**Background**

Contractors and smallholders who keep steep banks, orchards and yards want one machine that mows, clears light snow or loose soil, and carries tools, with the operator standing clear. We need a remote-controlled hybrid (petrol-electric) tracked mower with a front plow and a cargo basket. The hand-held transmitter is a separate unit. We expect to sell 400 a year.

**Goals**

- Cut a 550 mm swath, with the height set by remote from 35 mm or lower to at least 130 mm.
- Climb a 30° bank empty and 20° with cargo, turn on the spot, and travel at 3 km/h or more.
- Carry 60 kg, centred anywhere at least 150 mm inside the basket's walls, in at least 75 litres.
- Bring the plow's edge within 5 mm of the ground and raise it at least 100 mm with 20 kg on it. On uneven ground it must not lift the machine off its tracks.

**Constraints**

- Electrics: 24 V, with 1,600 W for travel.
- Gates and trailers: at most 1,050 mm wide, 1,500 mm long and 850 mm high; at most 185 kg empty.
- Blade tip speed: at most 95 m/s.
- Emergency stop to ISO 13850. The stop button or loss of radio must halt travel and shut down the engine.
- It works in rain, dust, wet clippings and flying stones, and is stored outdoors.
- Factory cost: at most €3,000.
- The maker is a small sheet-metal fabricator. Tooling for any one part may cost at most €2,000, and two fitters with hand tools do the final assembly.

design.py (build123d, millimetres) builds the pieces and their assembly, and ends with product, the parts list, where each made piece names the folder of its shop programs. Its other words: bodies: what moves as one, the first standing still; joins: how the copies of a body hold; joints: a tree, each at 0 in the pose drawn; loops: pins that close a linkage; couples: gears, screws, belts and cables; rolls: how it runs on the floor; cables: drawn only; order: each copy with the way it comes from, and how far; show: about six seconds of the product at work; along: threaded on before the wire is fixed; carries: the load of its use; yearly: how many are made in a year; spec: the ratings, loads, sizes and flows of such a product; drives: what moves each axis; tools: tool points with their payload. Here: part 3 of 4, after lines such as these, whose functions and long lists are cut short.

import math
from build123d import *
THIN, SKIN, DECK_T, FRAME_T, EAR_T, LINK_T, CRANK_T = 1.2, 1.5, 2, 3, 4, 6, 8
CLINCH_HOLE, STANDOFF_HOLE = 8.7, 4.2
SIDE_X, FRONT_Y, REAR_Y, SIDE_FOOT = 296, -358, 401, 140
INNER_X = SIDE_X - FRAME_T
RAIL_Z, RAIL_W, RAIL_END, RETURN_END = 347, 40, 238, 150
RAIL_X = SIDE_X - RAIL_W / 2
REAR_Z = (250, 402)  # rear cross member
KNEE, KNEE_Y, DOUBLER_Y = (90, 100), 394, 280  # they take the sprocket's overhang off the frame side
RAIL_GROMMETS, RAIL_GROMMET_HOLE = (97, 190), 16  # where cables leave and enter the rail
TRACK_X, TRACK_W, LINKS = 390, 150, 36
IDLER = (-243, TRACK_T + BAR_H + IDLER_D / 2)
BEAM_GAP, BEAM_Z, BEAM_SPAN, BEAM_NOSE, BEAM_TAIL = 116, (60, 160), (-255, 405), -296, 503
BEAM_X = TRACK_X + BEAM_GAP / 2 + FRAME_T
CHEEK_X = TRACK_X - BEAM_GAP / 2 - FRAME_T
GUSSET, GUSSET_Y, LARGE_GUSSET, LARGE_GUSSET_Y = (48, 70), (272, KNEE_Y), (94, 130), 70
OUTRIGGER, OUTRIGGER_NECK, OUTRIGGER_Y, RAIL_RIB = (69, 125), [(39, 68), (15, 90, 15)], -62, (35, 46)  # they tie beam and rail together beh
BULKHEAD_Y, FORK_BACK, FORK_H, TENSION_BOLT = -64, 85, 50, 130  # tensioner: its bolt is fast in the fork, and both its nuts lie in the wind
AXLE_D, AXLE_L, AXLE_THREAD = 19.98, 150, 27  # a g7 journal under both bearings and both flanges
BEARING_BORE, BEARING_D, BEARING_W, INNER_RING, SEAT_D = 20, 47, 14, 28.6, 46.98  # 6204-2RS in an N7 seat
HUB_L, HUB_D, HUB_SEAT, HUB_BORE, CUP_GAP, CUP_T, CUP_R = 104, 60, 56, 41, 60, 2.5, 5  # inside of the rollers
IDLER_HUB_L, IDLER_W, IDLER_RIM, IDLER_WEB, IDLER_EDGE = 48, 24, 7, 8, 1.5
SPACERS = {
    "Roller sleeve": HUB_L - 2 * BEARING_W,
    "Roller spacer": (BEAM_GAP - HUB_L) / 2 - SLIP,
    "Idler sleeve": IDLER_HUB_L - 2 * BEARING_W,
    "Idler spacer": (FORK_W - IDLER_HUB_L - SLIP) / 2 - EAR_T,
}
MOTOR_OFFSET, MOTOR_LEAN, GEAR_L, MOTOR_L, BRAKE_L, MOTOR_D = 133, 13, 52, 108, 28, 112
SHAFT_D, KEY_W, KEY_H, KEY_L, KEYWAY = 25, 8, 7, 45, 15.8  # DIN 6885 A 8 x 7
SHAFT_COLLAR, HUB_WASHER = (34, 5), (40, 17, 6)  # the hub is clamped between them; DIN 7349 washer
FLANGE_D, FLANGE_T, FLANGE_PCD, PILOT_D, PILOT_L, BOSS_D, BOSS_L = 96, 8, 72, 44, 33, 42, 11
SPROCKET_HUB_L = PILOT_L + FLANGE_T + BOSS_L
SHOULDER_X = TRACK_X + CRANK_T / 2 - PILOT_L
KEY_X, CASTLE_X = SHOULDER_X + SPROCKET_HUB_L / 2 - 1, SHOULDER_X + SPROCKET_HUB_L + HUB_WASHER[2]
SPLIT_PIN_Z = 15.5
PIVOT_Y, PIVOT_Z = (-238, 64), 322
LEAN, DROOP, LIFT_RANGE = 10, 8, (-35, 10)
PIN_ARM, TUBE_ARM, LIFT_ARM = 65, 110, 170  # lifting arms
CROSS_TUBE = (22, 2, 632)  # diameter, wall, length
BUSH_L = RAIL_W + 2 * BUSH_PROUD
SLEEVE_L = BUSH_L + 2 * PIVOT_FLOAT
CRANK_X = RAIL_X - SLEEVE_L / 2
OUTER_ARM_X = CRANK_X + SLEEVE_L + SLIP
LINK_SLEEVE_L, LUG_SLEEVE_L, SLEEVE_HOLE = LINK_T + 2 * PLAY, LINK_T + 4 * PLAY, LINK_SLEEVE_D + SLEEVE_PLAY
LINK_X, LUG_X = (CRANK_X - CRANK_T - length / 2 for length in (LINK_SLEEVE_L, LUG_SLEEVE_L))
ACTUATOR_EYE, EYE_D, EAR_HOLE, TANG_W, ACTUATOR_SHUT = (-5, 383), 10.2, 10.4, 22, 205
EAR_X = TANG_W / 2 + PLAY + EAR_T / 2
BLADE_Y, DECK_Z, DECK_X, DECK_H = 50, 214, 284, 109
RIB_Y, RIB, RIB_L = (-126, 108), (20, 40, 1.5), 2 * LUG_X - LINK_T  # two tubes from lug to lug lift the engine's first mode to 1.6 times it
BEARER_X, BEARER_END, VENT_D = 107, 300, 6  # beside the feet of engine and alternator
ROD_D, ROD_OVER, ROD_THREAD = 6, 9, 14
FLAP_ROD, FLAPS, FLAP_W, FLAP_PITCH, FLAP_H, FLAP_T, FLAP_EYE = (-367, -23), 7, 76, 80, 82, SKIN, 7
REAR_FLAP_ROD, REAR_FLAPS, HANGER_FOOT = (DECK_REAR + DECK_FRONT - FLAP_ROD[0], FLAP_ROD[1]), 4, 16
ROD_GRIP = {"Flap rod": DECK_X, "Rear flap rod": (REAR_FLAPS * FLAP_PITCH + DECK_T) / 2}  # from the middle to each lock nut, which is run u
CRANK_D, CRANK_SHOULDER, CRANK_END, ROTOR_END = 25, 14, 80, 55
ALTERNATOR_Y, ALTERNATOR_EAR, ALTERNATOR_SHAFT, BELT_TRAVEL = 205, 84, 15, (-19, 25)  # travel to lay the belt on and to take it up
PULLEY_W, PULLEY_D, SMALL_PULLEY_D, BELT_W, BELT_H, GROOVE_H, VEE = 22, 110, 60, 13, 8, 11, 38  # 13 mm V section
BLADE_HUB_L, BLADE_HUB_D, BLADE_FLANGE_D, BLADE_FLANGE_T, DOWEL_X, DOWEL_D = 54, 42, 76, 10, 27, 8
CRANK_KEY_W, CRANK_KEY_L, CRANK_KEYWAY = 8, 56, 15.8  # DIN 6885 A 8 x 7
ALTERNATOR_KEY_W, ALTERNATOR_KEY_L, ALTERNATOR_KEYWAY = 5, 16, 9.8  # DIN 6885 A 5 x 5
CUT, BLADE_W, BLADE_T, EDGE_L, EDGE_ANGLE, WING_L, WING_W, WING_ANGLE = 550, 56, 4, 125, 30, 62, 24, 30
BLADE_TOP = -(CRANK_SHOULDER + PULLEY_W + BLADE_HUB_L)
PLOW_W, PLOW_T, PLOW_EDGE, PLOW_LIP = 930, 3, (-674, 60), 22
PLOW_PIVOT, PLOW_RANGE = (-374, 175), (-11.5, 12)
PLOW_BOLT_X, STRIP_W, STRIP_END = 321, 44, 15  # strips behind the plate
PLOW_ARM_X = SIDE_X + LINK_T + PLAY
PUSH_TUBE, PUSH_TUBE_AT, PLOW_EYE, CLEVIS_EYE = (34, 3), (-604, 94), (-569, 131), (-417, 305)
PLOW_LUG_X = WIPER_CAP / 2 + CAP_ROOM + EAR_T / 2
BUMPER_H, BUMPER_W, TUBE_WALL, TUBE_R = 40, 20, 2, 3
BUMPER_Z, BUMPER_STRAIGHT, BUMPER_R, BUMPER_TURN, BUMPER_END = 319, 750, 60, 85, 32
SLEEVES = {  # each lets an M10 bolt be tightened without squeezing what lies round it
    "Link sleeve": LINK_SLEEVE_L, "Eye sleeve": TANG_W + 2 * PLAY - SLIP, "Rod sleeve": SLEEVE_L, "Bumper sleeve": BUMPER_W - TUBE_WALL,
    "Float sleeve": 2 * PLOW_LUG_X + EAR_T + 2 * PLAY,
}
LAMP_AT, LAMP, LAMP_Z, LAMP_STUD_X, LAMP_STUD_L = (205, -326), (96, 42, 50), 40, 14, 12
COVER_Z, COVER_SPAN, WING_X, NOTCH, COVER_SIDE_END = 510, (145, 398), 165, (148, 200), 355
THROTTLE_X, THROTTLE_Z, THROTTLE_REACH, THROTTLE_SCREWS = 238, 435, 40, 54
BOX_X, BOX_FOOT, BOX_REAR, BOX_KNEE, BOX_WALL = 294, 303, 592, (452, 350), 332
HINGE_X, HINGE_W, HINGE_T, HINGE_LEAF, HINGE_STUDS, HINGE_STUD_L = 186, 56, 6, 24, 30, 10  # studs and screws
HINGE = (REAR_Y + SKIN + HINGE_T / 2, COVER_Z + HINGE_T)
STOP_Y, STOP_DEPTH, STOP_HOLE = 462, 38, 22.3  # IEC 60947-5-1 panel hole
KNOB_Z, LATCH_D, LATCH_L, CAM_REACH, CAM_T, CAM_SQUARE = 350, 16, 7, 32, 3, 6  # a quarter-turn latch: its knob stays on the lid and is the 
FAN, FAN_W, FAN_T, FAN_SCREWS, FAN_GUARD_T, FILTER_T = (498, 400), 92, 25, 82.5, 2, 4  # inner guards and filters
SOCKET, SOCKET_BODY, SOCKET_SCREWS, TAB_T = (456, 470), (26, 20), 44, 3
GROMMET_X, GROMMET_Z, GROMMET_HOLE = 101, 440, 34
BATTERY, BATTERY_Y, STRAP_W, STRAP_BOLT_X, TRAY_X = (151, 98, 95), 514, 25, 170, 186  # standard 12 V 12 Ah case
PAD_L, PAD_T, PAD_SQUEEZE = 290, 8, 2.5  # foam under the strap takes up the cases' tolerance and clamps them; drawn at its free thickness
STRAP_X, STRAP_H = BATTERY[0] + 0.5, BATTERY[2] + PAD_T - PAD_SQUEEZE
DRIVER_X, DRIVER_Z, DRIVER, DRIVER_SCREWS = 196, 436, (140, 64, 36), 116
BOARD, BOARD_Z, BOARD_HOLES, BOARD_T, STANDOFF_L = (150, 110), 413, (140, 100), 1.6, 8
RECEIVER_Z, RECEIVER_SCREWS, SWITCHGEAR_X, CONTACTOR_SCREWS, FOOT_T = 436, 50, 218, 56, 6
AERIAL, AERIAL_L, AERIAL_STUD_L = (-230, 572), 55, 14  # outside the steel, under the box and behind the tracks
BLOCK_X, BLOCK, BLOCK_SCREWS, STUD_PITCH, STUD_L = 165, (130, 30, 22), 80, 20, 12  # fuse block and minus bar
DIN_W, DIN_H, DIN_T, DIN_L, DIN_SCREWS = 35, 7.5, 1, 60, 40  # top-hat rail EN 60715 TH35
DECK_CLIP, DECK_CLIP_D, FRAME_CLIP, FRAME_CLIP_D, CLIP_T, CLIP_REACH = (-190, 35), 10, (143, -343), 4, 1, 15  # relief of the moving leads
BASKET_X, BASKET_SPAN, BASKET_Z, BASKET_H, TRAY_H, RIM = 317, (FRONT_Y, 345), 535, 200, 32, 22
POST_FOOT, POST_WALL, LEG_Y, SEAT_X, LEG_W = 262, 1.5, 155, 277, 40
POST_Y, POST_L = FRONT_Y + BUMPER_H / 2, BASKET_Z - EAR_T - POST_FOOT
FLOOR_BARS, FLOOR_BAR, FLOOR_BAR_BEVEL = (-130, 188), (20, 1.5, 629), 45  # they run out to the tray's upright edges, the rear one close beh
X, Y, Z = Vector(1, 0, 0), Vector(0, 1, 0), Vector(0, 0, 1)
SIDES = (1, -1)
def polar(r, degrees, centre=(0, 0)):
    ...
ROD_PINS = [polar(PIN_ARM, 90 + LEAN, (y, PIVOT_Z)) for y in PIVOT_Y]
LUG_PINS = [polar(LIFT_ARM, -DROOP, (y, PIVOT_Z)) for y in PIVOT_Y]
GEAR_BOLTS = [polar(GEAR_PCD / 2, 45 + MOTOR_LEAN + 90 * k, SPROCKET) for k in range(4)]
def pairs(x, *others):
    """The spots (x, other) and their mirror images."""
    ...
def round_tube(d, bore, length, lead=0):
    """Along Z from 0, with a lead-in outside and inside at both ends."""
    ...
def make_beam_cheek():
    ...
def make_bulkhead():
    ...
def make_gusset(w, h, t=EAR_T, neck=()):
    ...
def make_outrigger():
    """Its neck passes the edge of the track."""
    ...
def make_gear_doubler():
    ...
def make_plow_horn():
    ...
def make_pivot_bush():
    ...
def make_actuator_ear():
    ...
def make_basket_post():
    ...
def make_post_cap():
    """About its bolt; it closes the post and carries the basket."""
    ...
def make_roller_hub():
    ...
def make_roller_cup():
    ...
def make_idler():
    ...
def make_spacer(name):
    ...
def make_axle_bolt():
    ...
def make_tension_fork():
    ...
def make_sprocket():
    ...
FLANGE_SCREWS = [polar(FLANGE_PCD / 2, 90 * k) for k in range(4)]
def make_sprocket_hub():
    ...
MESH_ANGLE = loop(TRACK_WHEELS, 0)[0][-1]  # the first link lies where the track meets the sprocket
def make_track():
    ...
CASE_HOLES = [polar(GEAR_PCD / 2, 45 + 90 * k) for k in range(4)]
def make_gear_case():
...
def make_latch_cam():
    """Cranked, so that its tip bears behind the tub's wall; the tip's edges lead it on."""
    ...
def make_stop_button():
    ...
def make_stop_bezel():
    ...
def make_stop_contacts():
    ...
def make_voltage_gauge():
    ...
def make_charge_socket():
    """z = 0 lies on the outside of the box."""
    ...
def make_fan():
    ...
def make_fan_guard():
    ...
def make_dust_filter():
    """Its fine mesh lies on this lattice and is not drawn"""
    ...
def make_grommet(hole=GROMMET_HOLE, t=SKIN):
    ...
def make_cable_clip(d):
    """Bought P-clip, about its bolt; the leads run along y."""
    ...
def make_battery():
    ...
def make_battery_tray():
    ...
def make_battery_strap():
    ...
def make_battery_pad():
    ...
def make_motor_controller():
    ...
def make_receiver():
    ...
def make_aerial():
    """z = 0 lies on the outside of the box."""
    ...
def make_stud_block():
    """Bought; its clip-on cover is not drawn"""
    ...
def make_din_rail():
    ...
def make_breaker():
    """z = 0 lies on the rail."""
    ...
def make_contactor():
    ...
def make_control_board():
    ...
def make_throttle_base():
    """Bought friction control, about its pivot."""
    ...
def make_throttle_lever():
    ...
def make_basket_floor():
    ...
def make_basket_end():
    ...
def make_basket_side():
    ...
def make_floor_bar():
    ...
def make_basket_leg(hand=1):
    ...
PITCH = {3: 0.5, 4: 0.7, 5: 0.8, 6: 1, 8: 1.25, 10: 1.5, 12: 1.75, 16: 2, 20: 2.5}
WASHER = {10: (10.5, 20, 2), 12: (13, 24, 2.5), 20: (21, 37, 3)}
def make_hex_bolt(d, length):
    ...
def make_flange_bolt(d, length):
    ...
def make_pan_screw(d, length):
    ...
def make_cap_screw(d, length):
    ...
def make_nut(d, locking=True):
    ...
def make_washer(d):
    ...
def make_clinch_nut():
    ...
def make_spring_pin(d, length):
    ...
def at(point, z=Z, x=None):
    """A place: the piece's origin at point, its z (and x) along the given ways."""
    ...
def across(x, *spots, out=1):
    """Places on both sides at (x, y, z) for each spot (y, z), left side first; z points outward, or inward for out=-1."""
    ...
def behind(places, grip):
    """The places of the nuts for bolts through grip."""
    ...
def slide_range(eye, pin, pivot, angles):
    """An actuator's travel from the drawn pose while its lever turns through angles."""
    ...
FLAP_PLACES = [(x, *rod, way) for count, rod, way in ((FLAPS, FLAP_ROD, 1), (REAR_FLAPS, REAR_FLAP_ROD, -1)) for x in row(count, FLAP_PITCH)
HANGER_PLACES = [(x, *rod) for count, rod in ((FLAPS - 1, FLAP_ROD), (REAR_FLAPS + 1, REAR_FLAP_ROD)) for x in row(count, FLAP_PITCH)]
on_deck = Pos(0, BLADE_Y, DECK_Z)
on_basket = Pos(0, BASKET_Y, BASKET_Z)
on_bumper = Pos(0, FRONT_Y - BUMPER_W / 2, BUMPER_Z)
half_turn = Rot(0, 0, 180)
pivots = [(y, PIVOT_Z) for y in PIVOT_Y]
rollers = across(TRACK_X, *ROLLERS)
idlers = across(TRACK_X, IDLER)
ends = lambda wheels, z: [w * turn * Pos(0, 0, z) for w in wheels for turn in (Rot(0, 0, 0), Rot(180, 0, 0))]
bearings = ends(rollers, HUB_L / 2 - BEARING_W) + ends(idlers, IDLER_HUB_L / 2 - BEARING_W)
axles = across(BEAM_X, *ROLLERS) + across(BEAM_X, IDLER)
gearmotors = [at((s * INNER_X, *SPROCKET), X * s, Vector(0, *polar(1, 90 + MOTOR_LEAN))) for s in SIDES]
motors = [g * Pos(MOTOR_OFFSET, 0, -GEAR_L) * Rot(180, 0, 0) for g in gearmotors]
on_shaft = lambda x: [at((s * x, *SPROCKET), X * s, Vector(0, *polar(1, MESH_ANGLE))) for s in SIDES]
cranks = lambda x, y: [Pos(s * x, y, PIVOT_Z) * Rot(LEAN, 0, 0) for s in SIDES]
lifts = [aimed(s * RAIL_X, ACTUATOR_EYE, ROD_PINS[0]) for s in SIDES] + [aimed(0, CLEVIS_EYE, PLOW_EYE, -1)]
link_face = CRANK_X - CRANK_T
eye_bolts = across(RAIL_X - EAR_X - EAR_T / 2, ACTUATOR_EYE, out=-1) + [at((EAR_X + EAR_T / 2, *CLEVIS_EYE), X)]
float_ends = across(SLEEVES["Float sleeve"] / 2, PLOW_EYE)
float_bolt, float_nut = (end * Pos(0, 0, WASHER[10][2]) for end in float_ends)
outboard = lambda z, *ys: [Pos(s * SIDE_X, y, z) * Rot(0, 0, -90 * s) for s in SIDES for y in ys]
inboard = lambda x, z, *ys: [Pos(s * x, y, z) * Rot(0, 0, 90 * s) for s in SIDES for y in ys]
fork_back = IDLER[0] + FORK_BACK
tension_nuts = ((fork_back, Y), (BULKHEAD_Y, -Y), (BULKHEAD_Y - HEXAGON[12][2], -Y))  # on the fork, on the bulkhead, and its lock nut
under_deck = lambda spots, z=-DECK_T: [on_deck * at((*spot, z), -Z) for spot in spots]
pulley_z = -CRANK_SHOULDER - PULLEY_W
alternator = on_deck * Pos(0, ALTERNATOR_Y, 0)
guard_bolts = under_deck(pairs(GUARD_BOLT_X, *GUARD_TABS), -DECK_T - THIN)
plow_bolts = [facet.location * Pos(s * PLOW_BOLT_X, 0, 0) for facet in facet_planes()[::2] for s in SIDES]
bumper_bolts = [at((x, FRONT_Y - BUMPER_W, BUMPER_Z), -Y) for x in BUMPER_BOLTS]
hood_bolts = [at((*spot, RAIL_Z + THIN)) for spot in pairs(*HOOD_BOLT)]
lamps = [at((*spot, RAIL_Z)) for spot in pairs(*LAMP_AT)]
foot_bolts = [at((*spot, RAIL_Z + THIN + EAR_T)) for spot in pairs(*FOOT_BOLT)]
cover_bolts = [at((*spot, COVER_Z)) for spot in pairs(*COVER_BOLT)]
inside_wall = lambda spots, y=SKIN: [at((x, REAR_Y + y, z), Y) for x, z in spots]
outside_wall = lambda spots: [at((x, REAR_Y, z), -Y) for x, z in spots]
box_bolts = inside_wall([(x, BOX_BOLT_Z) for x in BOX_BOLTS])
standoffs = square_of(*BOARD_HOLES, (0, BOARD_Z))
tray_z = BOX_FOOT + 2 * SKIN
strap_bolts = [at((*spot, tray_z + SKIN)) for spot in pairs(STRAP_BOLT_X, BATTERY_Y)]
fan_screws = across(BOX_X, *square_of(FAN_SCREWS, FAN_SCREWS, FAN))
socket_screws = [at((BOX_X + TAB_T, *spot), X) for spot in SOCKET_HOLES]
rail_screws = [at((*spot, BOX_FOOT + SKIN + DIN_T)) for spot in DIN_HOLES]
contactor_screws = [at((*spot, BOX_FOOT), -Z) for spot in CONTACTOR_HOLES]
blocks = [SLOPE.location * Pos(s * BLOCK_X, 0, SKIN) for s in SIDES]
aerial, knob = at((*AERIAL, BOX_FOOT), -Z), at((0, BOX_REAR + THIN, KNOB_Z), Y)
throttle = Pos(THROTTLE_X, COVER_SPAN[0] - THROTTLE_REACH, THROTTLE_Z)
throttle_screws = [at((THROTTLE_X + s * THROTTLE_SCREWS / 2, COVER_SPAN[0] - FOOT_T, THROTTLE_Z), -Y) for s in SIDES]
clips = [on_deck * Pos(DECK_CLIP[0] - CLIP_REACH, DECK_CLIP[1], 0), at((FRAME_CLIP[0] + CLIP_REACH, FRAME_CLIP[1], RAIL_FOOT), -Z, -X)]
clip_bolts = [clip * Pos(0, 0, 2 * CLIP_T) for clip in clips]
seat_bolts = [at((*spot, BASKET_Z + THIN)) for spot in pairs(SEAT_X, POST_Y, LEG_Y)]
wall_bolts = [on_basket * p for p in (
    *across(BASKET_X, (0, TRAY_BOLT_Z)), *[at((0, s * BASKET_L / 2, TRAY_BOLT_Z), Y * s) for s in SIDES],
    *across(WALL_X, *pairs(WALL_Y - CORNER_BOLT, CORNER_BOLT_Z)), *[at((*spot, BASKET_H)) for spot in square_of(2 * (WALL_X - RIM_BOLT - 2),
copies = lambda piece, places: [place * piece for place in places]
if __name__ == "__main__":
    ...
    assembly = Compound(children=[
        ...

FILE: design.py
        *copies(make_beam_cheek(), [Pos(s * (CHEEK_X + FRAME_T / 2), 0, 0) for s in SIDES]),  # Beam cheek
        *copies(make_bulkhead(), [Pos(s * TRACK_X, BULKHEAD_Y + EAR_T / 2, IDLER[1]) * Rot(0, 0, 90) for s in SIDES]),  # Bulkhead
        *copies(make_gusset(*GUSSET), outboard(BEAM_Z[1], *GUSSET_Y)),  # Gusset
        *copies(make_gusset(*LARGE_GUSSET), outboard(BEAM_Z[1], LARGE_GUSSET_Y)),  # Large gusset
        *copies(make_outrigger(), outboard(BEAM_Z[1], OUTRIGGER_Y)),  # Outrigger
        *copies(make_gusset(*KNEE), [at((s * INNER_X, KNEE_Y, REAR_Z[0]), -Z, -Y * s) for s in SIDES]),  # Knee plate
        *copies(make_gear_doubler(), [Pos(s * (SIDE_X + EAR_T / 2), 0, 0) for s in SIDES]),  # Gear doubler
        *copies(make_plow_horn(), [Pos(s * (SIDE_X + LINK_T / 2), *PLOW_PIVOT) for s in SIDES]),  # Plow horn
        *copies(make_pivot_bush(), across(RAIL_X - BUSH_L / 2, *pivots)),  # Pivot bush
        *copies(make_grommet(RAIL_GROMMET_HOLE, FRAME_T), [Pos(*spot, RAIL_Z - FRAME_T) for spot in pairs(RAIL_X, *RAIL_GROMMETS)]),  # Rail grommet
        *copies(make_actuator_ear(), [Pos(s * (RAIL_X + k * EAR_X), *ACTUATOR_EYE) for s in SIDES for k in SIDES]),  # Actuator ear
        *copies(make_basket_post(), [Pos(s * (SIDE_X + BUMPER_W / 2), POST_Y, POST_FOOT) for s in SIDES]),  # Basket post
        *copies(make_post_cap(), [at((s * SEAT_X, POST_Y, BASKET_Z - EAR_T), Z, X * s) for s in SIDES]),  # Post cap

        *copies(make_roller_hub(), rollers),  # Roller hub
        *copies(make_roller_cup(), ends(rollers, CUP_GAP / 2)),  # Roller cup
        *copies(make_idler(), idlers),  # Idler
        *copies(round_tube(BEARING_D, INNER_RING + 0.4, BEARING_W, 0.6), bearings),  # Bearing outer ring
        *copies(round_tube(INNER_RING, BEARING_BORE, BEARING_W, 0.6), bearings),  # Bearing inner ring
        *copies(make_spacer("Roller sleeve"), [w * Pos(0, 0, -SPACERS["Roller sleeve"] / 2) for w in rollers]),  # Roller sleeve
        *copies(make_spacer("Roller spacer"), ends(rollers, HUB_L / 2)),  # Roller spacer
        *copies(make_spacer("Idler sleeve"), [w * Pos(0, 0, -SPACERS["Idler sleeve"] / 2) for w in idlers]),  # Idler sleeve
        *copies(make_spacer("Idler spacer"), ends(idlers, IDLER_HUB_L / 2)),  # Idler spacer
        *copies(make_axle_bolt(), axles),  # Axle bolt
        *copies(make_washer(20), behind(axles, BEAM_X - CHEEK_X)),  # Axle washer
        *copies(make_nut(20), behind(axles, BEAM_X - CHEEK_X + WASHER[20][2])),  # Axle nut
        *copies(make_tension_fork(), [Pos(s * TRACK_X, *IDLER) for s in SIDES]),  # Tension fork
        *copies(make_hex_bolt(12, TENSION_BOLT), [at((s * TRACK_X, fork_back - EAR_T, IDLER[1]), -Y) for s in SIDES]),  # Tension bolt
        *copies(make_nut(12, False), [at((s * TRACK_X, y, IDLER[1]), way) for s in SIDES for y, way in tension_nuts]),  # Tension nut
        *copies(make_track(), [Pos(s * TRACK_X, 0, 0) for s in SIDES]),  # Track

        *copies(make_gear_case(), gearmotors),  # Gear case
        *copies(make_track_motor(), motors),  # Track motor
        *copies(make_motor_brake(), [m * Pos(0, 0, MOTOR_L) for m in motors]),  # Motor brake
        *copies(make_output_shaft(), on_shaft(INNER_X)),  # Output shaft
        *copies(make_flange_bolt(8, 20), across(SIDE_X + EAR_T, *GEAR_BOLTS)),  # Gear case bolt
        *copies(make_key(KEY_W, KEY_H, KEY_L), [p * Pos(SHAFT_D / 2 - 4, 0, 0) for p in on_shaft(KEY_X)]),  # Sprocket key
        *copies(make_sprocket_hub(), on_shaft(SHOULDER_X)),  # Sprocket hub
        *copies(make_sprocket(), on_shaft(TRACK_X)),  # Sprocket
        *copies(make_cap_screw(8, 16), [p * at((*spot, 0), -Z) for p in on_shaft(TRACK_X - CRANK_T / 2) for spot in FLANGE_SCREWS]),  # Sprocket screw
        *copies(round_tube(*HUB_WASHER), on_shaft(SHOULDER_X + SPROCKET_HUB_L)),  # Hub washer
        *copies(make_castle_nut(), on_shaft(CASTLE_X)),  # Castle nut
        *copies(make_split_pin(), on_shaft(CASTLE_X + SPLIT_PIN_Z)),  # Split pin

        *copies(make_outer_arm(), cranks(OUTER_ARM_X + LINK_T / 2, PIVOT_Y[0])),  # Outer arm
        *copies(make_front_crank(), cranks(CRANK_X - CRANK_T / 2, PIVOT_Y[0])),  # Front crank
        at((-CROSS_TUBE[2] / 2, *polar(TUBE_ARM, 90 + LEAN, pivots[0])), X) * make_cross_tube(),  # Cross tube-1
        *copies(make_round_plug(*CROSS_TUBE[:2]), across(CROSS_TUBE[2] / 2, polar(TUBE_ARM, 90 + LEAN, pivots[0]))),  # Cross tube plug
        *copies(make_rear_crank(), cranks(CRANK_X - CRANK_T / 2, PIVOT_Y[1])),  # Rear crank
        *copies(make_pivot_sleeve(), across(CRANK_X, *pivots)),  # Pivot sleeve
        *copies(make_hex_bolt(16, 90), [at((s * x, *p), X * s) for s in SIDES for x, p in zip((OUTER_ARM_X + LINK_T, CRANK_X + SLEEVE_L), pivots)]),  # Pivot bolt
        *copies(make_nut(16), across(link_face, *pivots, out=-1)),  # Pivot nut
        *copies(make_tie_bar(), [Pos(s * LINK_X, *ROD_PINS[0]) for s in SIDES]),  # Tie bar
        *copies(make_sleeve("Link sleeve"), across(link_face, *ROD_PINS, out=-1)),  # Link sleeve
        *copies(make_washer(10), across(link_face - LINK_SLEEVE_L, *ROD_PINS, out=-1)),  # Link washer
        *copies(make_hex_bolt(10, 90), across(OUTER_ARM_X + LINK_T, ROD_PINS[0])),  # Rod bolt
        *copies(make_hex_bolt(10, 30), across(CRANK_X, ROD_PINS[1])),  # Tie bolt
        *copies(make_nut(10), across(link_face - LINK_SLEEVE_L - WASHER[10][2], *ROD_PINS, out=-1)),  # Tie nut
        *copies(make_lug_sleeve(), across(link_face, *LUG_PINS, out=-1)),  # Lug sleeve
        *copies(make_flange_bolt(8, 16), across(link_face - LUG_SLEEVE_L, *LUG_PINS, out=-1)),  # Lug bolt
        *copies(make_actuator(), [body for body, _ in lifts]),  # Actuator
        *copies(make_actuator_rod(), [rod for _, rod in lifts]),  # Actuator rod
        *copies(make_sleeve("Rod sleeve"), across(CRANK_X, ROD_PINS[0])),  # Rod sleeve
        *copies(make_sleeve("Eye sleeve"), behind(eye_bolts, EAR_T)),  # Eye sleeve
        *copies(make_hex_bolt(10, 45), eye_bolts),  # Eye bolt
        *copies(make_nut(10), behind(eye_bolts, 2 * EAR_X + EAR_T) + [float_nut]),  # Eye nut
        behind(float_ends, 0)[0] * make_sleeve("Float sleeve"),  # Float sleeve-1
        *copies(make_washer(10), float_ends),  # Float washer
        float_bolt * make_hex_bolt(10, 70),  # Float bolt-1

        on_deck * make_deck(),  # Deck-1
        *copies(make_deck_lug(), [Pos(s * LUG_X, *LUG_PINS[0]) for s in SIDES]),  # Deck lug
        *copies(make_rear_deck_lug(), [Pos(s * LUG_X, *LUG_PINS[1]) for s in SIDES]),  # Rear deck lug
        *copies(make_deck_rib(), [on_deck * Pos(0, y, RIB[1] / 2) for y in RIB_Y]),  # Deck rib
        *copies(make_deck_bearer(), [on_deck * Pos(s * BEARER_X, 0, 0) for s in SIDES]),  # Deck bearer
        *copies(make_deck_knee(), [on_deck * p for p in inboard(DECK_X - DECK_T, -DECK_T, *RIB_Y)]),  # Deck knee
        *copies(make_rod_hanger(), [on_deck * Pos(*spot) * Rot(0, 0, 180 * (spot[0] > 0)) for spot in HANGER_PLACES]),  # Rod hanger
        *copies(make_flap(), [on_deck * at(spot, Z, X * way) for *spot, way in FLAP_PLACES]),  # Flap
        on_deck * at((0, *FLAP_ROD), X) * make_flap_rod("Flap rod"),  # Flap rod-1
        on_deck * at((0, *REAR_FLAP_ROD), X) * make_flap_rod("Rear flap rod"),  # Rear flap rod-1
        *copies(make_nut(ROD_D), [on_deck * p for x, rod in zip(ROD_GRIP.values(), (FLAP_ROD, REAR_FLAP_ROD)) for p in across(x, rod)]),  # Rod nut
        on_deck * make_engine_block(),  # Engine block-1
        on_deck * make_engine_shroud(),  # Engine shroud-1
        on_deck * make_air_filter(),  # Air filter-1
        on_deck * make_muffler(),  # Muffler-1
        on_deck * Rot(0, 0, 28) * Pos(150, 0, 0) * make_fuel_tank(),  # Fuel tank-1
        on_deck * Pos(*DIPSTICK, SHROUD_Z) * make_dipstick(),  # Dipstick-1
        on_deck * make_crankshaft(),  # Crankshaft-1
        *copies(make_flange_bolt(8, 20), under_deck(ENGINE_FEET)),  # Engine bolt
        on_deck * Pos(CRANK_D / 2 - 4, 0, -(CRANK_SHOULDER + CRANK_END) / 2) * make_key(CRANK_KEY_W, 7, CRANK_KEY_L),  # Crank key-1
        on_deck * Pos(0, 0, pulley_z) * make_engine_pulley(),  # Engine pulley-1
        on_deck * Pos(0, 0, BLADE_TOP) * make_blade_hub(),  # Blade hub-1

        *copies(make_spring_pin(DOWEL_D, BLADE_FLANGE_T + BLADE_T), [on_deck * Pos(*spot, BLADE_TOP - BLADE_T) for spot in pairs(DOWEL_X, 0)]),  # Blade dowel
        on_deck * Pos(0, 0, BLADE_TOP - BLADE_T) * make_blade(),  # Blade-1
        under_deck([(0, 0)], BLADE_TOP - BLADE_T)[0] * make_blade_washer(),  # Blade washer-1
        under_deck([(0, 0)], BLADE_TOP - BLADE_T - EAR_T)[0] * make_hex_bolt(10, 45),  # Blade bolt-1
        alternator * make_alternator(),  # Alternator-1
        alternator * make_alternator_rotor(),  # Alternator rotor-1
        *copies(make_flange_bolt(8, 16), under_deck(pairs(ALTERNATOR_EAR, ALTERNATOR_Y))),  # Alternator bolt
        alternator * Pos(ALTERNATOR_SHAFT / 2 - 3, 0, pulley_z + PULLEY_W / 2 + 1) * make_key(ALTERNATOR_KEY_W, ALTERNATOR_KEY_W, ALTERNATOR_KEY_L),  # Alternator key-1
        alternator * Pos(0, 0, pulley_z) * make_alternator_pulley(),  # Alternator pulley-1
        alternator * at((0, 0, pulley_z), -Z) * make_washer(12),  # Pulley washer-1
        alternator * at((0, 0, pulley_z - WASHER[12][2]), -Z) * make_nut(12),  # Pulley nut-1
        on_deck * Pos(0, 0, pulley_z + PULLEY_W / 2) * make_v_belt(),  # V-belt-1
        on_deck * make_belt_guard(),  # Belt guard-1
        *copies(make_flange_bolt(6, 10), guard_bolts),  # Guard bolt
        *copies(make_clinch_nut(), behind(guard_bolts, DECK_T + THIN)),  # Guard nut
        clips[0] * make_cable_clip(DECK_CLIP_D),  # Deck clip-1
        clips[1] * make_cable_clip(FRAME_CLIP_D),  # Frame clip-1
        *copies(make_flange_bolt(6, 16), clip_bolts),  # Clip bolt
        *copies(make_nut(6), behind(clips[:1], DECK_T) + behind(clips[1:], FRAME_T)),  # Clip nut

        make_plow_plate(),  # Plow plate-1
        *copies(make_plow_strip(), [Pos(s * PLOW_BOLT_X, 0, 0) for s in SIDES]),  # Plow strip
        *copies(make_plow_arm(), [Pos(s * (PLOW_ARM_X + LINK_T / 2), 0, 0) for s in SIDES]),  # Plow arm
        at((-PUSH_TUBE_L / 2, *PUSH_TUBE_AT), X) * make_push_tube(),  # Push tube-1
        *copies(make_round_plug(*PUSH_TUBE), across(PUSH_TUBE_L / 2, PUSH_TUBE_AT)),  # Push tube plug
        *copies(make_plow_lug(), [Pos(s * PLOW_LUG_X, 0, 0) for s in SIDES]),  # Plow lug
        *copies(make_hex_bolt(10, 20), plow_bolts),  # Plow bolt
        *copies(make_nut(10), behind(plow_bolts, PLOW_T + EAR_T)),  # Plow nut
        *copies(make_plow_sleeve(), across(SIDE_X + LINK_T, PLOW_PIVOT)),  # Plow sleeve
        *copies(make_washer(12), across(SIDE_X + LINK_T + LINK_SLEEVE_L, PLOW_PIVOT)),  # Plow pivot washer
        *copies(make_hex_bolt(12, 35), across(SIDE_X + LINK_T + LINK_SLEEVE_L + WASHER[12][2], PLOW_PIVOT)),  # Plow pivot bolt
        *copies(make_nut(12), across(SIDE_X, PLOW_PIVOT, out=-1)),  # Plow pivot nut
        on_bumper * make_bumper(),  # Bumper-1
        *copies(make_tube_plug(), [on_bumper * at((s * BUMPER_TIP[0], BUMPER_TIP[1], 0), polar(1, 90 + s * (BUMPER_TURN - 90)), Vector(polar(1, s * (BUMPER_TURN - 90)))) for s in SIDES]),  # Tube plug
        on_bumper * make_clevis_saddle(),  # Clevis saddle-1
        *copies(make_clevis_ear(), [Pos(s * EAR_X, *CLEVIS_EYE) for s in SIDES]),  # Clevis ear
        *copies(make_sleeve("Bumper sleeve"), behind(bumper_bolts, 0)),  # Bumper sleeve
        *copies(make_flange_bolt(10, 40), bumper_bolts),  # Bumper bolt
        *copies(make_nut(10), behind(bumper_bolts, BUMPER_W + FRAME_T)),  # Bumper nut
        *copies(make_lamp(), lamps),  # Lamp
        *copies(make_lamp_lens(), lamps),  # Lamp lens
        *copies(make_nut(6), behind([p * Pos(foot) for p in lamps for foot in LAMP_STUDS], FRAME_T)),  # Lamp nut
        make_lamp_hoods(),  # Lamp hoods-1
        *copies(make_flange_bolt(8, 16), hood_bolts),  # Hood bolt
        *copies(make_nut(8), behind(hood_bolts, THIN + FRAME_T)),  # Hood nut

        make_box_tub(),  # Box tub-1
        make_gutter(),  # Gutter-1
        Pos(BOX_X - SKIN / 2, 0, 0) * make_box_side(True),  # Left box side-1
        Pos(SKIN / 2 - BOX_X, 0, 0) * make_box_side(),  # Right box side-1
        *copies(make_clinch_nut(), behind(cover_bolts, THIN + SKIN)),  # Clinch nut
        *copies(make_flange_bolt(8, 16), box_bolts),  # Box bolt
        *copies(make_nut(8), behind(box_bolts, SKIN + FRAME_T)),  # Box nut
        *copies(make_grommet(), inside_wall(pairs(GROMMET_X, GROMMET_Z), 0)),  # Grommet
        *copies(make_dust_filter(), across(BOX_X - SKIN, FAN, out=-1)),  # Dust filter
        *copies(make_fan(), across(BOX_X - SKIN - FILTER_T, FAN, out=-1)),  # Fan
        *copies(make_fan_guard(), across(BOX_X - SKIN - FILTER_T - FAN_T, FAN, out=-1)),  # Fan guard
        *copies(make_pan_screw(4, 40), fan_screws),  # Fan screw
        *copies(make_nut(4), behind(fan_screws, SKIN + FILTER_T + FAN_T + FAN_GUARD_T)),  # Fan nut
        at((BOX_X, *SOCKET), X) * make_charge_socket(),  # Charge socket-1
        *copies(make_pan_screw(4, 12), socket_screws),  # Socket screw
        *copies(make_nut(4), behind(socket_screws, TAB_T + SKIN)),  # Socket nut
        *copies(make_motor_controller(), inside_wall(pairs(DRIVER_X, DRIVER_Z))),  # Motor controller
        *copies(make_pan_screw(5, 8), outside_wall(DRIVER_HOLES)),  # Controller screw
        outside_wall([(0, RECEIVER_Z)])[0] * make_receiver(),  # Receiver-1
        *copies(make_pan_screw(4, 12), inside_wall(RECEIVER_HOLES)),  # Receiver screw
        *copies(make_nut(4), behind(inside_wall(RECEIVER_HOLES), SKIN + TAB_T)),  # Receiver nut
        aerial * make_aerial(),  # Aerial-1
        behind([aerial], SKIN)[0] * make_nut(8),  # Aerial nut-1
        blocks[0] * make_stud_block(),  # Fuse block-1
        blocks[1] * make_stud_block(),  # Minus bar-1
        *copies(make_pan_screw(5, 8), [SLOPE.location * at((*spot, 0), -Z) for spot in BLOCK_HOLES]),  # Block screw
        *copies(round_tube(STANDOFF_HOLE, 3, STANDOFF_L), inside_wall(standoffs, 0)),  # Standoff
        inside_wall([(0, BOARD_Z)], STANDOFF_L)[0] * make_control_board(),  # Control board-1
        *copies(make_pan_screw(3, 6), inside_wall(standoffs, STANDOFF_L + BOARD_T)),  # Board screw
        Pos(SWITCHGEAR_X, BATTERY_Y, BOX_FOOT + SKIN) * make_din_rail(),  # Breaker rail-1
        *copies(make_pan_screw(5, 10), rail_screws),  # Rail screw
        *copies(make_nut(5), behind(rail_screws, DIN_T + SKIN)),  # Rail nut
        Pos(SWITCHGEAR_X, BATTERY_Y, BOX_FOOT + SKIN + DIN_H) * make_breaker(),  # Breaker-1
        Pos(-SWITCHGEAR_X, BATTERY_Y, BOX_FOOT + SKIN) * make_contactor(),  # Contactor-1
        *copies(make_pan_screw(5, 16), contactor_screws),  # Contactor screw
        *copies(make_nut(5), behind(contactor_screws, SKIN + FOOT_T)),  # Contactor nut
        Pos(0, BATTERY_Y, BOX_FOOT + SKIN) * make_battery_tray(),  # Battery tray-1
        *copies(make_battery(), [at((s * BATTERY[0] / 2, BATTERY_Y, tray_z), Z, X * s) for s in SIDES]),  # Battery
        Pos(0, BATTERY_Y, tray_z) * make_battery_strap(),  # Battery strap-1
        Pos(0, BATTERY_Y, tray_z + STRAP_H) * make_battery_pad(),  # Battery pad-1
        *copies(make_flange_bolt(6, 16), strap_bolts),  # Strap bolt
        *copies(make_nut(6), behind(strap_bolts, 3 * SKIN)),  # Strap nut
        make_lid(),  # Lid-1
        *copies(make_hinge_base(), [Pos(s * HINGE_X, *HINGE) for s in SIDES]),  # Hinge base
        *copies(make_hinge_leaf(), [Pos(s * HINGE_X, *HINGE) for s in SIDES]),  # Hinge leaf
        *copies(make_nut(5), [at((x, HINGE[0] + HINGE_LEAF, COVER_Z - THIN), -Z) for x in HINGE_HOLES]),  # Hinge nut
        *copies(make_pan_screw(5, 8), outside_wall([(x, HINGE[1] - HINGE_LEAF) for x in HINGE_HOLES])),  # Hinge screw
        knob * make_latch_body(),  # Latch body-1
        behind([knob], THIN)[0] * make_latch_nut(),  # Latch nut-1
        knob * make_latch_cam(),  # Latch cam-1
        behind([knob], CAM_T - CAM_Z)[0] * make_pan_screw(4, 8),  # Latch screw-1
        knob * make_lid_knob(),  # Lid knob-1
        Pos(0, STOP_Y, COVER_Z) * make_stop_bezel(),  # Stop bezel-1
        Pos(0, STOP_Y, COVER_Z) * make_stop_contacts(),  # Stop contacts-1
        Pos(0, STOP_Y, COVER_Z) * make_stop_button(),  # Stop button-1
        GAUGE_PLANE.location * make_voltage_gauge(),  # Voltage gauge-1
        make_cover(),  # Cover-1
        *copies(make_flange_bolt(6, 10), cover_bolts),  # Cover bolt
        throttle * make_throttle_base(),  # Throttle base-1
        throttle * make_throttle_lever(),  # Throttle lever-1
        *copies(make_pan_screw(5, 16), throttle_screws),  # Throttle screw
        *copies(make_nut(5), behind(throttle_screws, FOOT_T + THIN)),  # Throttle nut

        make_basket_leg(1),  # Left basket leg-1
        make_basket_leg(-1),  # Right basket leg-1
        *copies(make_flange_bolt(8, 20), foot_bolts),  # Foot bolt
        *copies(make_nut(8), behind(foot_bolts, EAR_T + THIN + FRAME_T)),  # Foot nut
        on_basket * make_basket_floor(),  # Basket floor-1
        *copies(make_floor_bar(), [Pos(0, y, BASKET_Z - FLOOR_BAR[0] / 2) for y in FLOOR_BARS]),  # Floor bar
        *copies(make_basket_end(), [on_basket, on_basket * half_turn]),  # Basket end
        *copies(make_basket_side(), [on_basket, on_basket * half_turn]),  # Basket side
        *copies(make_flange_bolt(6, 12), wall_bolts),  # Wall bolt
        *copies(make_nut(6), behind(wall_bolts, 2 * THIN)),  # Wall nut
        *copies(make_flange_bolt(8, 16), seat_bolts),  # Seat bolt
        *copies(make_nut(8), behind(seat_bolts, THIN + EAR_T)),  # Seat nut
    ])


# ---------------------------------------------------------------- product

def n(piece, *numbers):
    """Names of copies."""
    return [f"{piece}-{k}" for k in numbers]


def every(piece, count):
    return n(piece, *range(1, count + 1))


def one(*pieces):
    return [f"{piece}-1" for piece in pieces]


def put(names, way, travel=400):
    return {"put": [names] if isinstance(names, str) else names, "from": list(way), "travel": travel}


def lead(names, *moves):
    """Comes in by several straight moves, given from its place outward."""
    return {"put": [names] if isinstance(names, str) else names, "path": [list(move) for move in moves]}


def group(name, first, *steps):
    return {"group": name, "steps": [{"put": [first] if isinstance(first, str) else first}, *steps]}


def thread(d, start, end, male=False, pitch=None):
    return {"male": male, "d": d, "pitch": pitch or PITCH[d], "from": list(start), "to": list(end)}


def tapped(d, spots, z0, z1):
    return [thread(d, (*spot, z0), (*spot, z1)) for spot in spots]


def studs(d, feet, reach):
    return [thread(d, foot, Vector(foot) + reach, True) for foot in feet]


def made(names, material, finish, **more):
    return {name: {"folder": name.lower().replace(" ", "_"), "material": material, "finish": finish, **more} for name in names}


def bought(name, finish, material, grams, threads=None):
    return {"bought": name, "finish": finish, "material": material, "grams": grams, **({"threads": threads} if threads else {})}


def standard(code, *names, finish="zinc steel"):
    return {name: {"bought": code, "finish": finish} for name in names}


def flange_bolts(d, length, *names):
    grams = round(0.0062 * d * d * (length + 2.3 * d))
    return {name: bought(f"DIN 6921 M{d}x{length} serrated flange bolt 8.8", YELLOW_ZINC, "bolt steel 23MnB4", grams, [thread(d, (0, 0, 0), (0, 0, -length), True)]) for name in names}


def hinge(name, on, moves, point, axis=X, **more):
    return {"name": name, "type": "hinge", "on": on, "moves": moves, "at": list(point), "axis": list(axis), **more}


def actuator_joints(name, x, eye, pin, travel):
    way = (Vector(0, *pin) - Vector(0, *eye)).normalized()
    return [hinge(f"{name} swing", "frame", name, (x, *eye), range=[-12, 12]),
            {"name": f"{name} stroke", "type": "slide", "on": name, "moves": f"{name} rod", "at": [x, *pin], "axis": list(way), "range": travel}]


def welds(piece, *others):
    return [[piece, other, "weld"] for other in others]  # MIG fillet welds


BLUE, GREY, YELLOW_ZINC = "#1238d8 paint", "#2a3036 paint", "#c9b060 metal"
S235, DC01 = "mild steel S235", "steel DC01"
ENGINE = "vertical-shaft petrol engine, single cylinder OHV 224 cc 4.5 kW, with recoil, 24 V starter motor and spring-applied flywheel brake, held off by a 24 V solenoid"
GEARMOTOR = "brushless geared motor 24 V 800 W 3000 rpm, offset spur gearbox 32:1, Hall sensors, spring-applied brake"
ACTUATOR = "linear actuator 24 V 60 W 2200 N, 50 mm stroke, self-locking lead screw, limit switches"
ALTERNATOR = "alternator 28 V 1500 W with rectifier and regulator"
LED_LAMP, TORQUE_HINGE, THROTTLE = "LED work lamp 24 V 15 W IP67", "torque hinge 56 mm 2.5 N m, M5 studs", "friction throttle control lever"
BEARING = "sealed ball bearing 6204-2RS, 20 x 47 x 14"
LATCH = "quarter-turn cam latch with star knob and detent"
STOP = "emergency stop button 22 mm, latching, twist to release"
UP, DOWN, FORE, AFT = Z, -Z, -Y, Y
HANDS = [("left", 1, 1), ("right", -1, 2)]  # name, side, number of its copies
LIFT_TRAVEL = slide_range(ACTUATOR_EYE, ROD_PINS[0], (PIVOT_Y[0], PIVOT_Z), LIFT_RANGE)
PLOW_TRAVEL = slide_range(CLEVIS_EYE, PLOW_EYE, PLOW_PIVOT, [-a for a in PLOW_RANGE])
KEY_WAY = Vector(0, *polar(1, MESH_ANGLE))
BLOCK_INSERTS = tapped(5, pairs(BLOCK_SCREWS / 2, 0), 0, 8)
PLOW_UNIT = n("Actuator", 3) + n("Actuator rod", 3)

pieces = {
    **made(["Left frame side", "Right frame side", "Front member", "Rear member", "Left track beam", "Right track beam", "Beam cheek", "Bulkhead", "Gusset", "Plow horn",
            "Knee plate", "Gear doubler", "Pivot bush", "Actuator ear", "Basket post", "Post cap", "Plow plate", "Plow strip", "Plow arm", "Plow lug", "Clevis saddle", "Clevis ear",
            "Floor bar", "Left basket leg", "Right basket leg", "Rail floor", "Rail rib", "Large gusset", "Outrigger"], S235, BLUE),
    **made(["Push tube"], "structural steel S355", BLUE),
    **made(["Lamp hoods", "Cover", "Box tub", "Gutter", "Left box side", "Right box side", "Lid", "Basket floor", "Basket end", "Basket side"], DC01, BLUE),
    **made(["Outer arm", "Cross tube", "Tie bar", "Deck", "Deck lug", "Rear deck lug", "Deck rib", "Deck bearer", "Deck knee", "Rod hanger", "Bumper"], S235, GREY),
    **made(["Front crank", "Rear crank"], S235, GREY, threads=[thread(8, (-CRANK_T / 2, *LIFT_EYE), (CRANK_T / 2, *LIFT_EYE))]),
    **made(["Flap", "Belt guard"], DC01, GREY),
    **made(["Battery tray", "Battery strap"], DC01, "zinc steel"),
    **made(["Tension fork", "Blade washer", *SPACERS], S235, "zinc steel"),
    **{name: made([name], S235, "zinc steel", threads=[thread(ROD_D, (0, 0, s * (x + ROD_OVER)), (0, 0, s * (x + ROD_OVER - ROD_THREAD)), True) for s in SIDES])[name]
       for name, x in ROD_GRIP.items()},
    **made(["Axle bolt"], "steel C45", YELLOW_ZINC, threads=[thread(20, (0, 0, -AXLE_L), (0, 0, AXLE_THREAD - AXLE_L), True)]),
    **made(["Roller hub"], S235, YELLOW_ZINC),
    **made(["Roller cup"], DC01, YELLOW_ZINC),
    **made(["Idler"], "ductile iron", GREY),
    **made(["Sprocket"], "steel C45", "black paint"),
    **made(["Sprocket hub"], "steel C45", "zinc steel", threads=tapped(8, FLANGE_SCREWS, PILOT_L, PILOT_L + FLANGE_T)),
    **made(["Pivot sleeve", *SLEEVES, "Lug sleeve", "Plow sleeve", "Blade hub", "Engine pulley", "Alternator pulley"], "steel C45", "zinc steel"),
    **made(["Blade"], "alloy steel 42CrMo4", "black paint"),
    **made(["Control board"], "FR4", "green plastic"),
    "Track": bought("rubber track 150 x 57 x 36, steel cords and cores", "#24272b rubber", "rubber NR", 8500),
    "V-belt": bought("cogged V-belt AVX13 x 680", "black rubber", "rubber CR", 75),
    "Gear case": bought(GEARMOTOR, "aluminium", "aluminium A380", 2300, tapped(8, CASE_HOLES, 0, -16)),
    "Track motor": bought(GEARMOTOR, "aluminium", "aluminium 6063-T6", 3100),
    "Motor brake": bought(GEARMOTOR, "black plastic", "mild steel S235", 600),
    "Output shaft": bought(GEARMOTOR, "steel", "alloy steel 42CrMo4", 660, [thread(16, (0, 0, CASTLE_X - INNER_X + 22), (0, 0, CASTLE_X - INNER_X - 5), True, 1.5)]),
    "Actuator": bought(ACTUATOR, "#b4b2a8 metal", "aluminium A380", 850),
    "Actuator rod": bought(ACTUATOR, "chrome", "stainless steel 304", 170),
    "Engine block": bought(ENGINE, "#8d9094 metal", "aluminium A380", 10900, tapped(8, ENGINE_FEET, 0, 20)),
    "Engine shroud": bought(ENGINE, "#1c1d20 plastic", "PP", 1200),
    "Air filter": bought(ENGINE, "#1c1d20 plastic", "PP", 350),
    "Muffler": bought(ENGINE, "black paint", "steel DC01", 800),
    "Fuel tank": bought(ENGINE, "black plastic", "HDPE", 200),
    "Dipstick": bought(ENGINE, "yellow plastic", "PA6", 30),
    "Crankshaft": bought(ENGINE, "steel", "ductile iron", 750, [thread(10, (0, 0, -CRANK_END), (0, 0, 34 - CRANK_END))]),
    "Alternator": bought(ALTERNATOR, "aluminium", "aluminium A380", 2900, tapped(8, pairs(ALTERNATOR_EAR, 0), 0, 16)),
    "Alternator rotor": bought(ALTERNATOR, "steel", "steel C45", 330, [thread(12, (0, 0, -ROTOR_END), (0, 0, 2 - CRANK_SHOULDER - PULLEY_W), True)]),
    "Lamp": bought(LED_LAMP, "black paint", "aluminium A380", 190, studs(6, LAMP_STUDS, DOWN * LAMP_STUD_L)),
    "Lamp lens": bought(LED_LAMP, "white plastic", "PC", 20),
    "Battery": bought("sealed lead-acid traction battery 12 V 12 Ah, M5 screw terminals", "black plastic", "ABS", 3500),
    "Battery pad": bought(f"self-adhesive closed-cell EPDM foam strip {STRAP_W} x {PAD_T}, {PAD_L} long", "black rubber", "foam", 9),
    "Motor controller": bought("brushless motor controller 24 V 70 A peak with brake output, potted IP67", "aluminium", "aluminium 6063-T6", 380, tapped(5, pairs(DRIVER_SCREWS / 2, 0), 0, 8)),
    "Receiver": bought("radio receiver 2.4 GHz 5 V, S.BUS with fail-safe, IP67, with aerial socket", "black plastic", "ABS", 35),
    "Aerial": bought("flexible stub aerial 2.4 GHz IP67, M8 stud, with coaxial lead", "black plastic", "PA6", 20, studs(8, [(0, 0, 0)], DOWN * AERIAL_STUD_L)),
    "Fuse block": bought("fuse block 32 V with cover, six M6 studs: bus bar with 80 A and 5 A fuses, and a 15 A fuse apart", "black plastic", "PBT-GF30 V0", 170, BLOCK_INSERTS),
    "Minus bar": bought("bus bar 150 A with cover, six M6 studs", "black plastic", "PBT-GF30 V0", 150, BLOCK_INSERTS),
    "Breaker": bought("DC circuit breaker 24 V 80 A for 35 mm rail, main switch", "white plastic", "PA6 V0", 220),
    "Breaker rail": bought("top-hat rail EN 60715 TH35 x 7.5, 60 long", "zinc steel", DC01, 20),
    "Contactor": bought("DC contactor 24 V 150 A", "black plastic", "PBT-GF30 V0", 340),
    "Fan": bought("fan 92 x 25, 24 V 3 W", "black plastic", "PBT-GF30", 90),  # the left one blows in, the right one out
    "Fan guard": bought("finger guard 92 x 92", "black plastic", "PA6", 12),
    "Dust filter": bought("fan filter 92 x 92 x 4, washable stainless mesh", "black plastic", "PA6", 12),
    "Charge socket": bought("charging socket 29 V 5 A with flap", "black plastic", "PA6", 20),
    "Voltage gauge": bought("snap-in battery voltage display 24 V 0.2 W", "#16381c plastic", "ABS", 20),
    "Stop bezel": bought(STOP, "yellow plastic", "PA6", 18, [thread(22, (0, 0, -10), (0, 0, -1), True, 1)]),
    "Stop contacts": bought("screw-on contact block, 2 NC, 24 V 6 A", "black plastic", "PA6 V0", 40, [thread(22, (0, 0, -SKIN), (0, 0, -12), pitch=1)]),
    "Stop button": bought(STOP, "red plastic", "PA6", 15),
    "Grommet": bought("rubber grommet 34 x 30", "black rubber", "rubber EPDM", 4),
    "Rail grommet": bought("rubber grommet 16 x 12", "black rubber", "rubber EPDM", 1),
    "Deck clip": bought("rubber-lined P-clip 10, for M6", "zinc steel", DC01, 7),
    "Frame clip": bought("rubber-lined P-clip 4, for M6", "zinc steel", DC01, 5),
    "Tube plug": {**bought("ribbed tube plug 40 x 20", "black plastic", "LDPE", 4), "flexible": True},  # the thin ribs bend back in the tube
    "Cross tube plug": {**bought("ribbed tube plug 22", "black plastic", "LDPE", 2), "flexible": True},
    "Push tube plug": {**bought("ribbed tube plug 34", "black plastic", "LDPE", 4), "flexible": True},
    "Hinge base": bought(TORQUE_HINGE, "black paint", "zinc", 70, [thread(5, foot, Vector(foot) + AFT * HINGE_T) for foot in BASE_HOLES]),
    "Hinge leaf": bought(TORQUE_HINGE, "black paint", "zinc", 70, studs(5, LEAF_STUDS, DOWN * HINGE_STUD_L)),
    "Lid knob": bought(LATCH, "black plastic", "PA6", 22, tapped(4, [(0, 0)], CAM_Z - CAM_T + 0.3, CAM_Z - CAM_T + 9)),
    "Latch body": bought(LATCH, "black paint", "zinc", 18, [thread(LATCH_D, (0, 0, -LATCH_L), (0, 0, 0), True, 1)]),
    "Latch nut": bought("panel nut M16x1", "zinc steel", DC01, 5, [thread(LATCH_D, (0, 0, 0), (0, 0, 4), pitch=1)]),
    "Latch cam": bought("cranked cam 32 for a 6 mm square", "zinc steel", DC01, 14),
    "Throttle base": bought(THROTTLE, "black plastic", "PA6", 70),
    "Throttle lever": bought(THROTTLE, "red plastic", "PA6", 20),
    "Castle nut": bought("DIN 935 M16x1.5 castle nut", YELLOW_ZINC, "bolt steel 23MnB4", 38, [thread(16, (0, 0, 0), (0, 0, 13), pitch=1.5)]),
    "Split pin": {**bought("ISO 1234 split pin 4 x 32", "zinc steel", S235, 3), "set": True},  # its legs are opened after fitting
    "Hub washer": bought("DIN 7349 washer 17 x 40 x 6", "zinc steel", "steel C45", 48),
    "Sprocket key": bought("DIN 6885 A parallel key 8 x 7 x 45", "steel", "steel C45", 19),
    "Crank key": bought("DIN 6885 A parallel key 8 x 7 x 56", "steel", "steel C45", 24),
    "Alternator key": bought("DIN 6885 A parallel key 5 x 5 x 16", "steel", "steel C45", 3),
    "Blade dowel": bought("ISO 8752 spring pin 8 x 14", "blackened steel", "spring steel", 3),
    "Bearing outer ring": bought(BEARING, "steel", "bearing steel 100Cr6", 72),
    "Bearing inner ring": bought(BEARING, "steel", "bearing steel 100Cr6", 34),
    # bolts that clamp sleeves get what the sleeves bear: M20 150, M16 70, M12 50 and M10 30 N m
    **standard("ISO7040 M20", "Axle nut"), **standard("ISO7089 M20", "Axle washer"),
    **standard("ISO4017 M16x90", "Pivot bolt", finish=YELLOW_ZINC), **standard("ISO7040 M16", "Pivot nut"),
    **standard("ISO4017 M12x130", "Tension bolt"), **standard("ISO4032 M12", "Tension nut"),
    **standard("ISO4017 M12x35", "Plow pivot bolt", finish=YELLOW_ZINC), **standard("ISO7040 M12", "Plow pivot nut", "Pulley nut"),
    **standard("ISO7089 M12", "Plow pivot washer", "Pulley washer"), **standard("ISO4017 M10x70", "Float bolt"),
    **standard("ISO4017 M10x90", "Rod bolt", finish=YELLOW_ZINC), **standard("ISO4017 M10x45", "Eye bolt", "Blade bolt"), **standard("ISO4017 M10x30", "Tie bolt"),
    **standard("ISO4017 M10x20", "Plow bolt", finish=BLUE), **standard("ISO7089 M10", "Link washer", "Float washer"),
    **standard("ISO7040 M10", "Tie nut", "Eye nut", "Plow nut", "Bumper nut"),
    **standard("ISO7040 M8", "Hood nut", "Box nut", "Foot nut", "Seat nut", "Aerial nut"),
    **standard("ISO7040 M6", "Clip nut", "Lamp nut", "Strap nut", "Wall nut", "Rod nut"),
    **standard("ISO7040 M5", "Rail nut", "Contactor nut", "Hinge nut", "Throttle nut"), **standard("ISO10511 M4", "Fan nut", "Socket nut", "Receiver nut"),
    **standard("ISO4762 M8x16", "Sprocket screw"),
    **standard("ISO7045 M5x16", "Contactor screw", "Throttle screw"), **standard("ISO7045 M5x10", "Rail screw"), **standard("ISO7045 M5x8", "Controller screw", "Block screw", "Hinge screw"),
    **standard("ISO7045 M4x40", "Fan screw"), **standard("ISO7045 M4x12", "Receiver screw", "Socket screw"), **standard("ISO7045 M3x6", "Board screw"),
    **standard("ISO7045 M4x8", "Latch screw"),
    **standard("STANDOFF M3x8", "Standoff"), **standard("CLINCH M6", "Clinch nut", "Guard nut"),
    **flange_bolts(10, 40, "Bumper bolt"), **flange_bolts(8, 20, "Gear case bolt", "Engine bolt", "Foot bolt"),
    **flange_bolts(8, 16, "Lug bolt", "Alternator bolt", "Hood bolt", "Box bolt", "Seat bolt"),
    **flange_bolts(6, 16, "Strap bolt", "Clip bolt"), **flange_bolts(6, 12, "Wall bolt"), **flange_bolts(6, 10, "Guard bolt", "Cover bolt"),
}  # screws in tapped holes go in with medium thread locker, which is listed as no join

ON_CRANK = ("Pivot sleeve", "Pivot bolt", "Pivot nut", "Link sleeve", "Link washer", "Tie nut", "Lug sleeve", "Lug bolt")
ENGINE_PARTS = one("Engine block", "Engine shroud", "Air filter", "Muffler", "Fuel tank", "Dipstick")
DECK_STIFFENERS = every("Deck lug", 2) + every("Rear deck lug", 2) + every("Deck rib", 2) + every("Deck bearer", 2) + every("Deck knee", 4) + every("Rod hanger", len(HANGER_PLACES))
bodies = {
    "frame": one("Left frame side"),
    "rocker": one("Cross tube") + every("Outer arm", 2) + every("Front crank", 2) + every("Rod bolt", 2) + every("Rod sleeve", 2) + every("Cross tube plug", 2)
    + [name for piece in ON_CRANK for name in n(piece, 1, 3)],
    "deck": one("Deck", "Flap rod", "Rear flap rod", "Alternator", "V-belt", "Belt guard", "Deck clip", "Clip bolt", "Clip nut") + ENGINE_PARTS + DECK_STIFFENERS
    + every("Rod nut", 4) + every("Engine bolt", 3) + every("Alternator bolt", 2) + every("Guard bolt", 4) + every("Guard nut", 4),
    "blade": one("Crankshaft", "Crank key", "Engine pulley", "Blade hub", "Blade", "Blade washer", "Blade bolt") + every("Blade dowel", 2),
    "alternator rotor": one("Alternator rotor", "Alternator key", "Alternator pulley", "Pulley washer", "Pulley nut"),
    **{f"flap {k}": n("Flap", k) for k in range(1, len(FLAP_PLACES) + 1)},
    "plow": one("Plow plate", "Push tube") + every("Plow strip", 2) + every("Plow arm", 2) + every("Plow lug", 2) + every("Plow bolt", 4) + every("Plow nut", 4)
    + every("Push tube plug", 2) + one("Float sleeve", "Float bolt") + every("Float washer", 2) + n("Eye nut", 4),
    "plow actuator": PLOW_UNIT[:1], "plow actuator rod": PLOW_UNIT[1:],
    "lid": one("Lid", "Stop bezel", "Stop contacts", "Voltage gauge", "Latch body", "Latch nut") + every("Hinge leaf", 2) + every("Hinge nut", 4),
    "stop button": one("Stop button"), "lid knob": one("Lid knob", "Latch cam", "Latch screw"), "throttle": one("Throttle lever"),
}
# The idlers and the alternator are set in their slots and bolted tight; these settings are no joints here
joints = [
    hinge("deck lift", "frame", "rocker", (0, PIVOT_Y[0], PIVOT_Z), range=list(LIFT_RANGE), holds_by=one("Actuator", "Actuator rod")),  # cutting height 28 to 150; both actuators hold it
    hinge("deck hanger", "rocker", "deck", (0, *LUG_PINS[0]), range=[-LIFT_RANGE[1], -LIFT_RANGE[0]]),
    hinge("blade", "deck", "blade", (0, BLADE_Y, DECK_Z), DOWN),
    hinge("alternator", "deck", "alternator rotor", (0, BLADE_Y + ALTERNATOR_Y, DECK_Z), DOWN),
    *[hinge(f"flap {k}", "deck", f"flap {k}", (x, BLADE_Y + y, DECK_Z + z), X * way, range=[-45, 75], slack=True) for k, (x, y, z, way) in enumerate(FLAP_PLACES, 1)],
    hinge("plow lift", "frame", "plow", (0, *PLOW_PIVOT), -X, range=list(PLOW_RANGE), holds_by=PLOW_UNIT),
    *actuator_joints("plow actuator", 0, CLEVIS_EYE, PLOW_EYE, PLOW_TRAVEL),
    hinge("lid", "frame", "lid", (0, *HINGE), range=[0, 105], after={"lid knob": 90}, holds_by=one("Hinge base", "Hinge leaf")),
    hinge("lid knob", "lid", "lid knob", (0, BOX_REAR, KNOB_Z), AFT, range=[0, 90], holds_by=one("Latch body", "Lid knob")),
    {"name": "stop button", "type": "slide", "on": "lid", "moves": "stop button", "at": [0, STOP_Y, COVER_Z], "axis": list(DOWN), "range": [0, 4],
     "holds_by": one("Stop bezel", "Stop button")},  # it latches when pushed and lets go with a twist; only the push is a joint
    hinge("throttle", "frame", "throttle", (THROTTLE_X, COVER_SPAN[0] - THROTTLE_REACH, THROTTLE_Z), range=[-30, 40], holds_by=one("Throttle base", "Throttle lever")),
]
loops = [{"between": ["plow actuator rod", "plow"], "at": [0, *PLOW_EYE], "axis": list(X)}]  # the weight keeps the pin at the top of its slot; the float is no joint
couples = [{"follows": "alternator", "drive": "blade", "between": one("Alternator pulley", "Engine pulley"), "belt": "V-belt-1"}]
drives = [
    {"joint": "blade", "by": one("Engine block", "Crankshaft"), "rated": 13, "peak": 14, "speed": 16800, "brake": True},
    {"joint": "plow actuator stroke", "by": PLOW_UNIT, "rated": 2200, "peak": 2500, "speed": 8, "brake": True},
]  # the three actuators have no brake: their lead screws lock themselves
joins = [
    *welds("Deck-1", *DECK_STIFFENERS), *welds("Deck rib-1", *every("Deck lug", 2), *every("Deck bearer", 2)), *welds("Deck rib-2", *every("Rear deck lug", 2), *every("Deck bearer", 2)),
    *welds("Cross tube-1", *every("Outer arm", 2), *every("Front crank", 2)),
    *welds("Push tube-1", *every("Plow arm", 2), *every("Plow lug", 2)),
    *welds("Clevis saddle-1", "Bumper-1", *every("Clevis ear", 2)),
    *welds("Box tub-1", "Left box side-1", "Right box side-1", "Gutter-1"),
    *welds("Basket floor-1", *every("Floor bar", 2)),
    *[[name, "Blade hub-1", "press"] for name in every("Blade dowel", 2)],
    *[[name, tube, "press"] for plug, tube in (("Tube plug", "Bumper-1"), ("Cross tube plug", "Cross tube-1"), ("Push tube plug", "Push tube-1")) for name in every(plug, 2)],
    *[[name, "Box tub-1", "press"] for name in every("Clinch nut", 2) + every("Standoff", 4)],  # clinched: the sheet flows into their grooves
    *[[name, "Deck-1", "press"] for name in every("Guard nut", 4)],
    *[[name, "Box tub-1", "snap"] for name in every("Grommet", 2)],  # all grommets are squeezed through and held by their lips
    ["Voltage gauge-1", "Lid-1", "snap"], ["Breaker-1", "Breaker rail-1", "snap"],
    *[[f"Lamp lens-{k}", f"Lamp-{k}", "glue"] for k in (1, 2)],  # sealed in by the lamp's maker
    ["Battery pad-1", "Battery strap-1", "glue"],  # by its own adhesive back
]
frame_steps, gear_steps, lift_steps, deck_steps = [], [], [], []
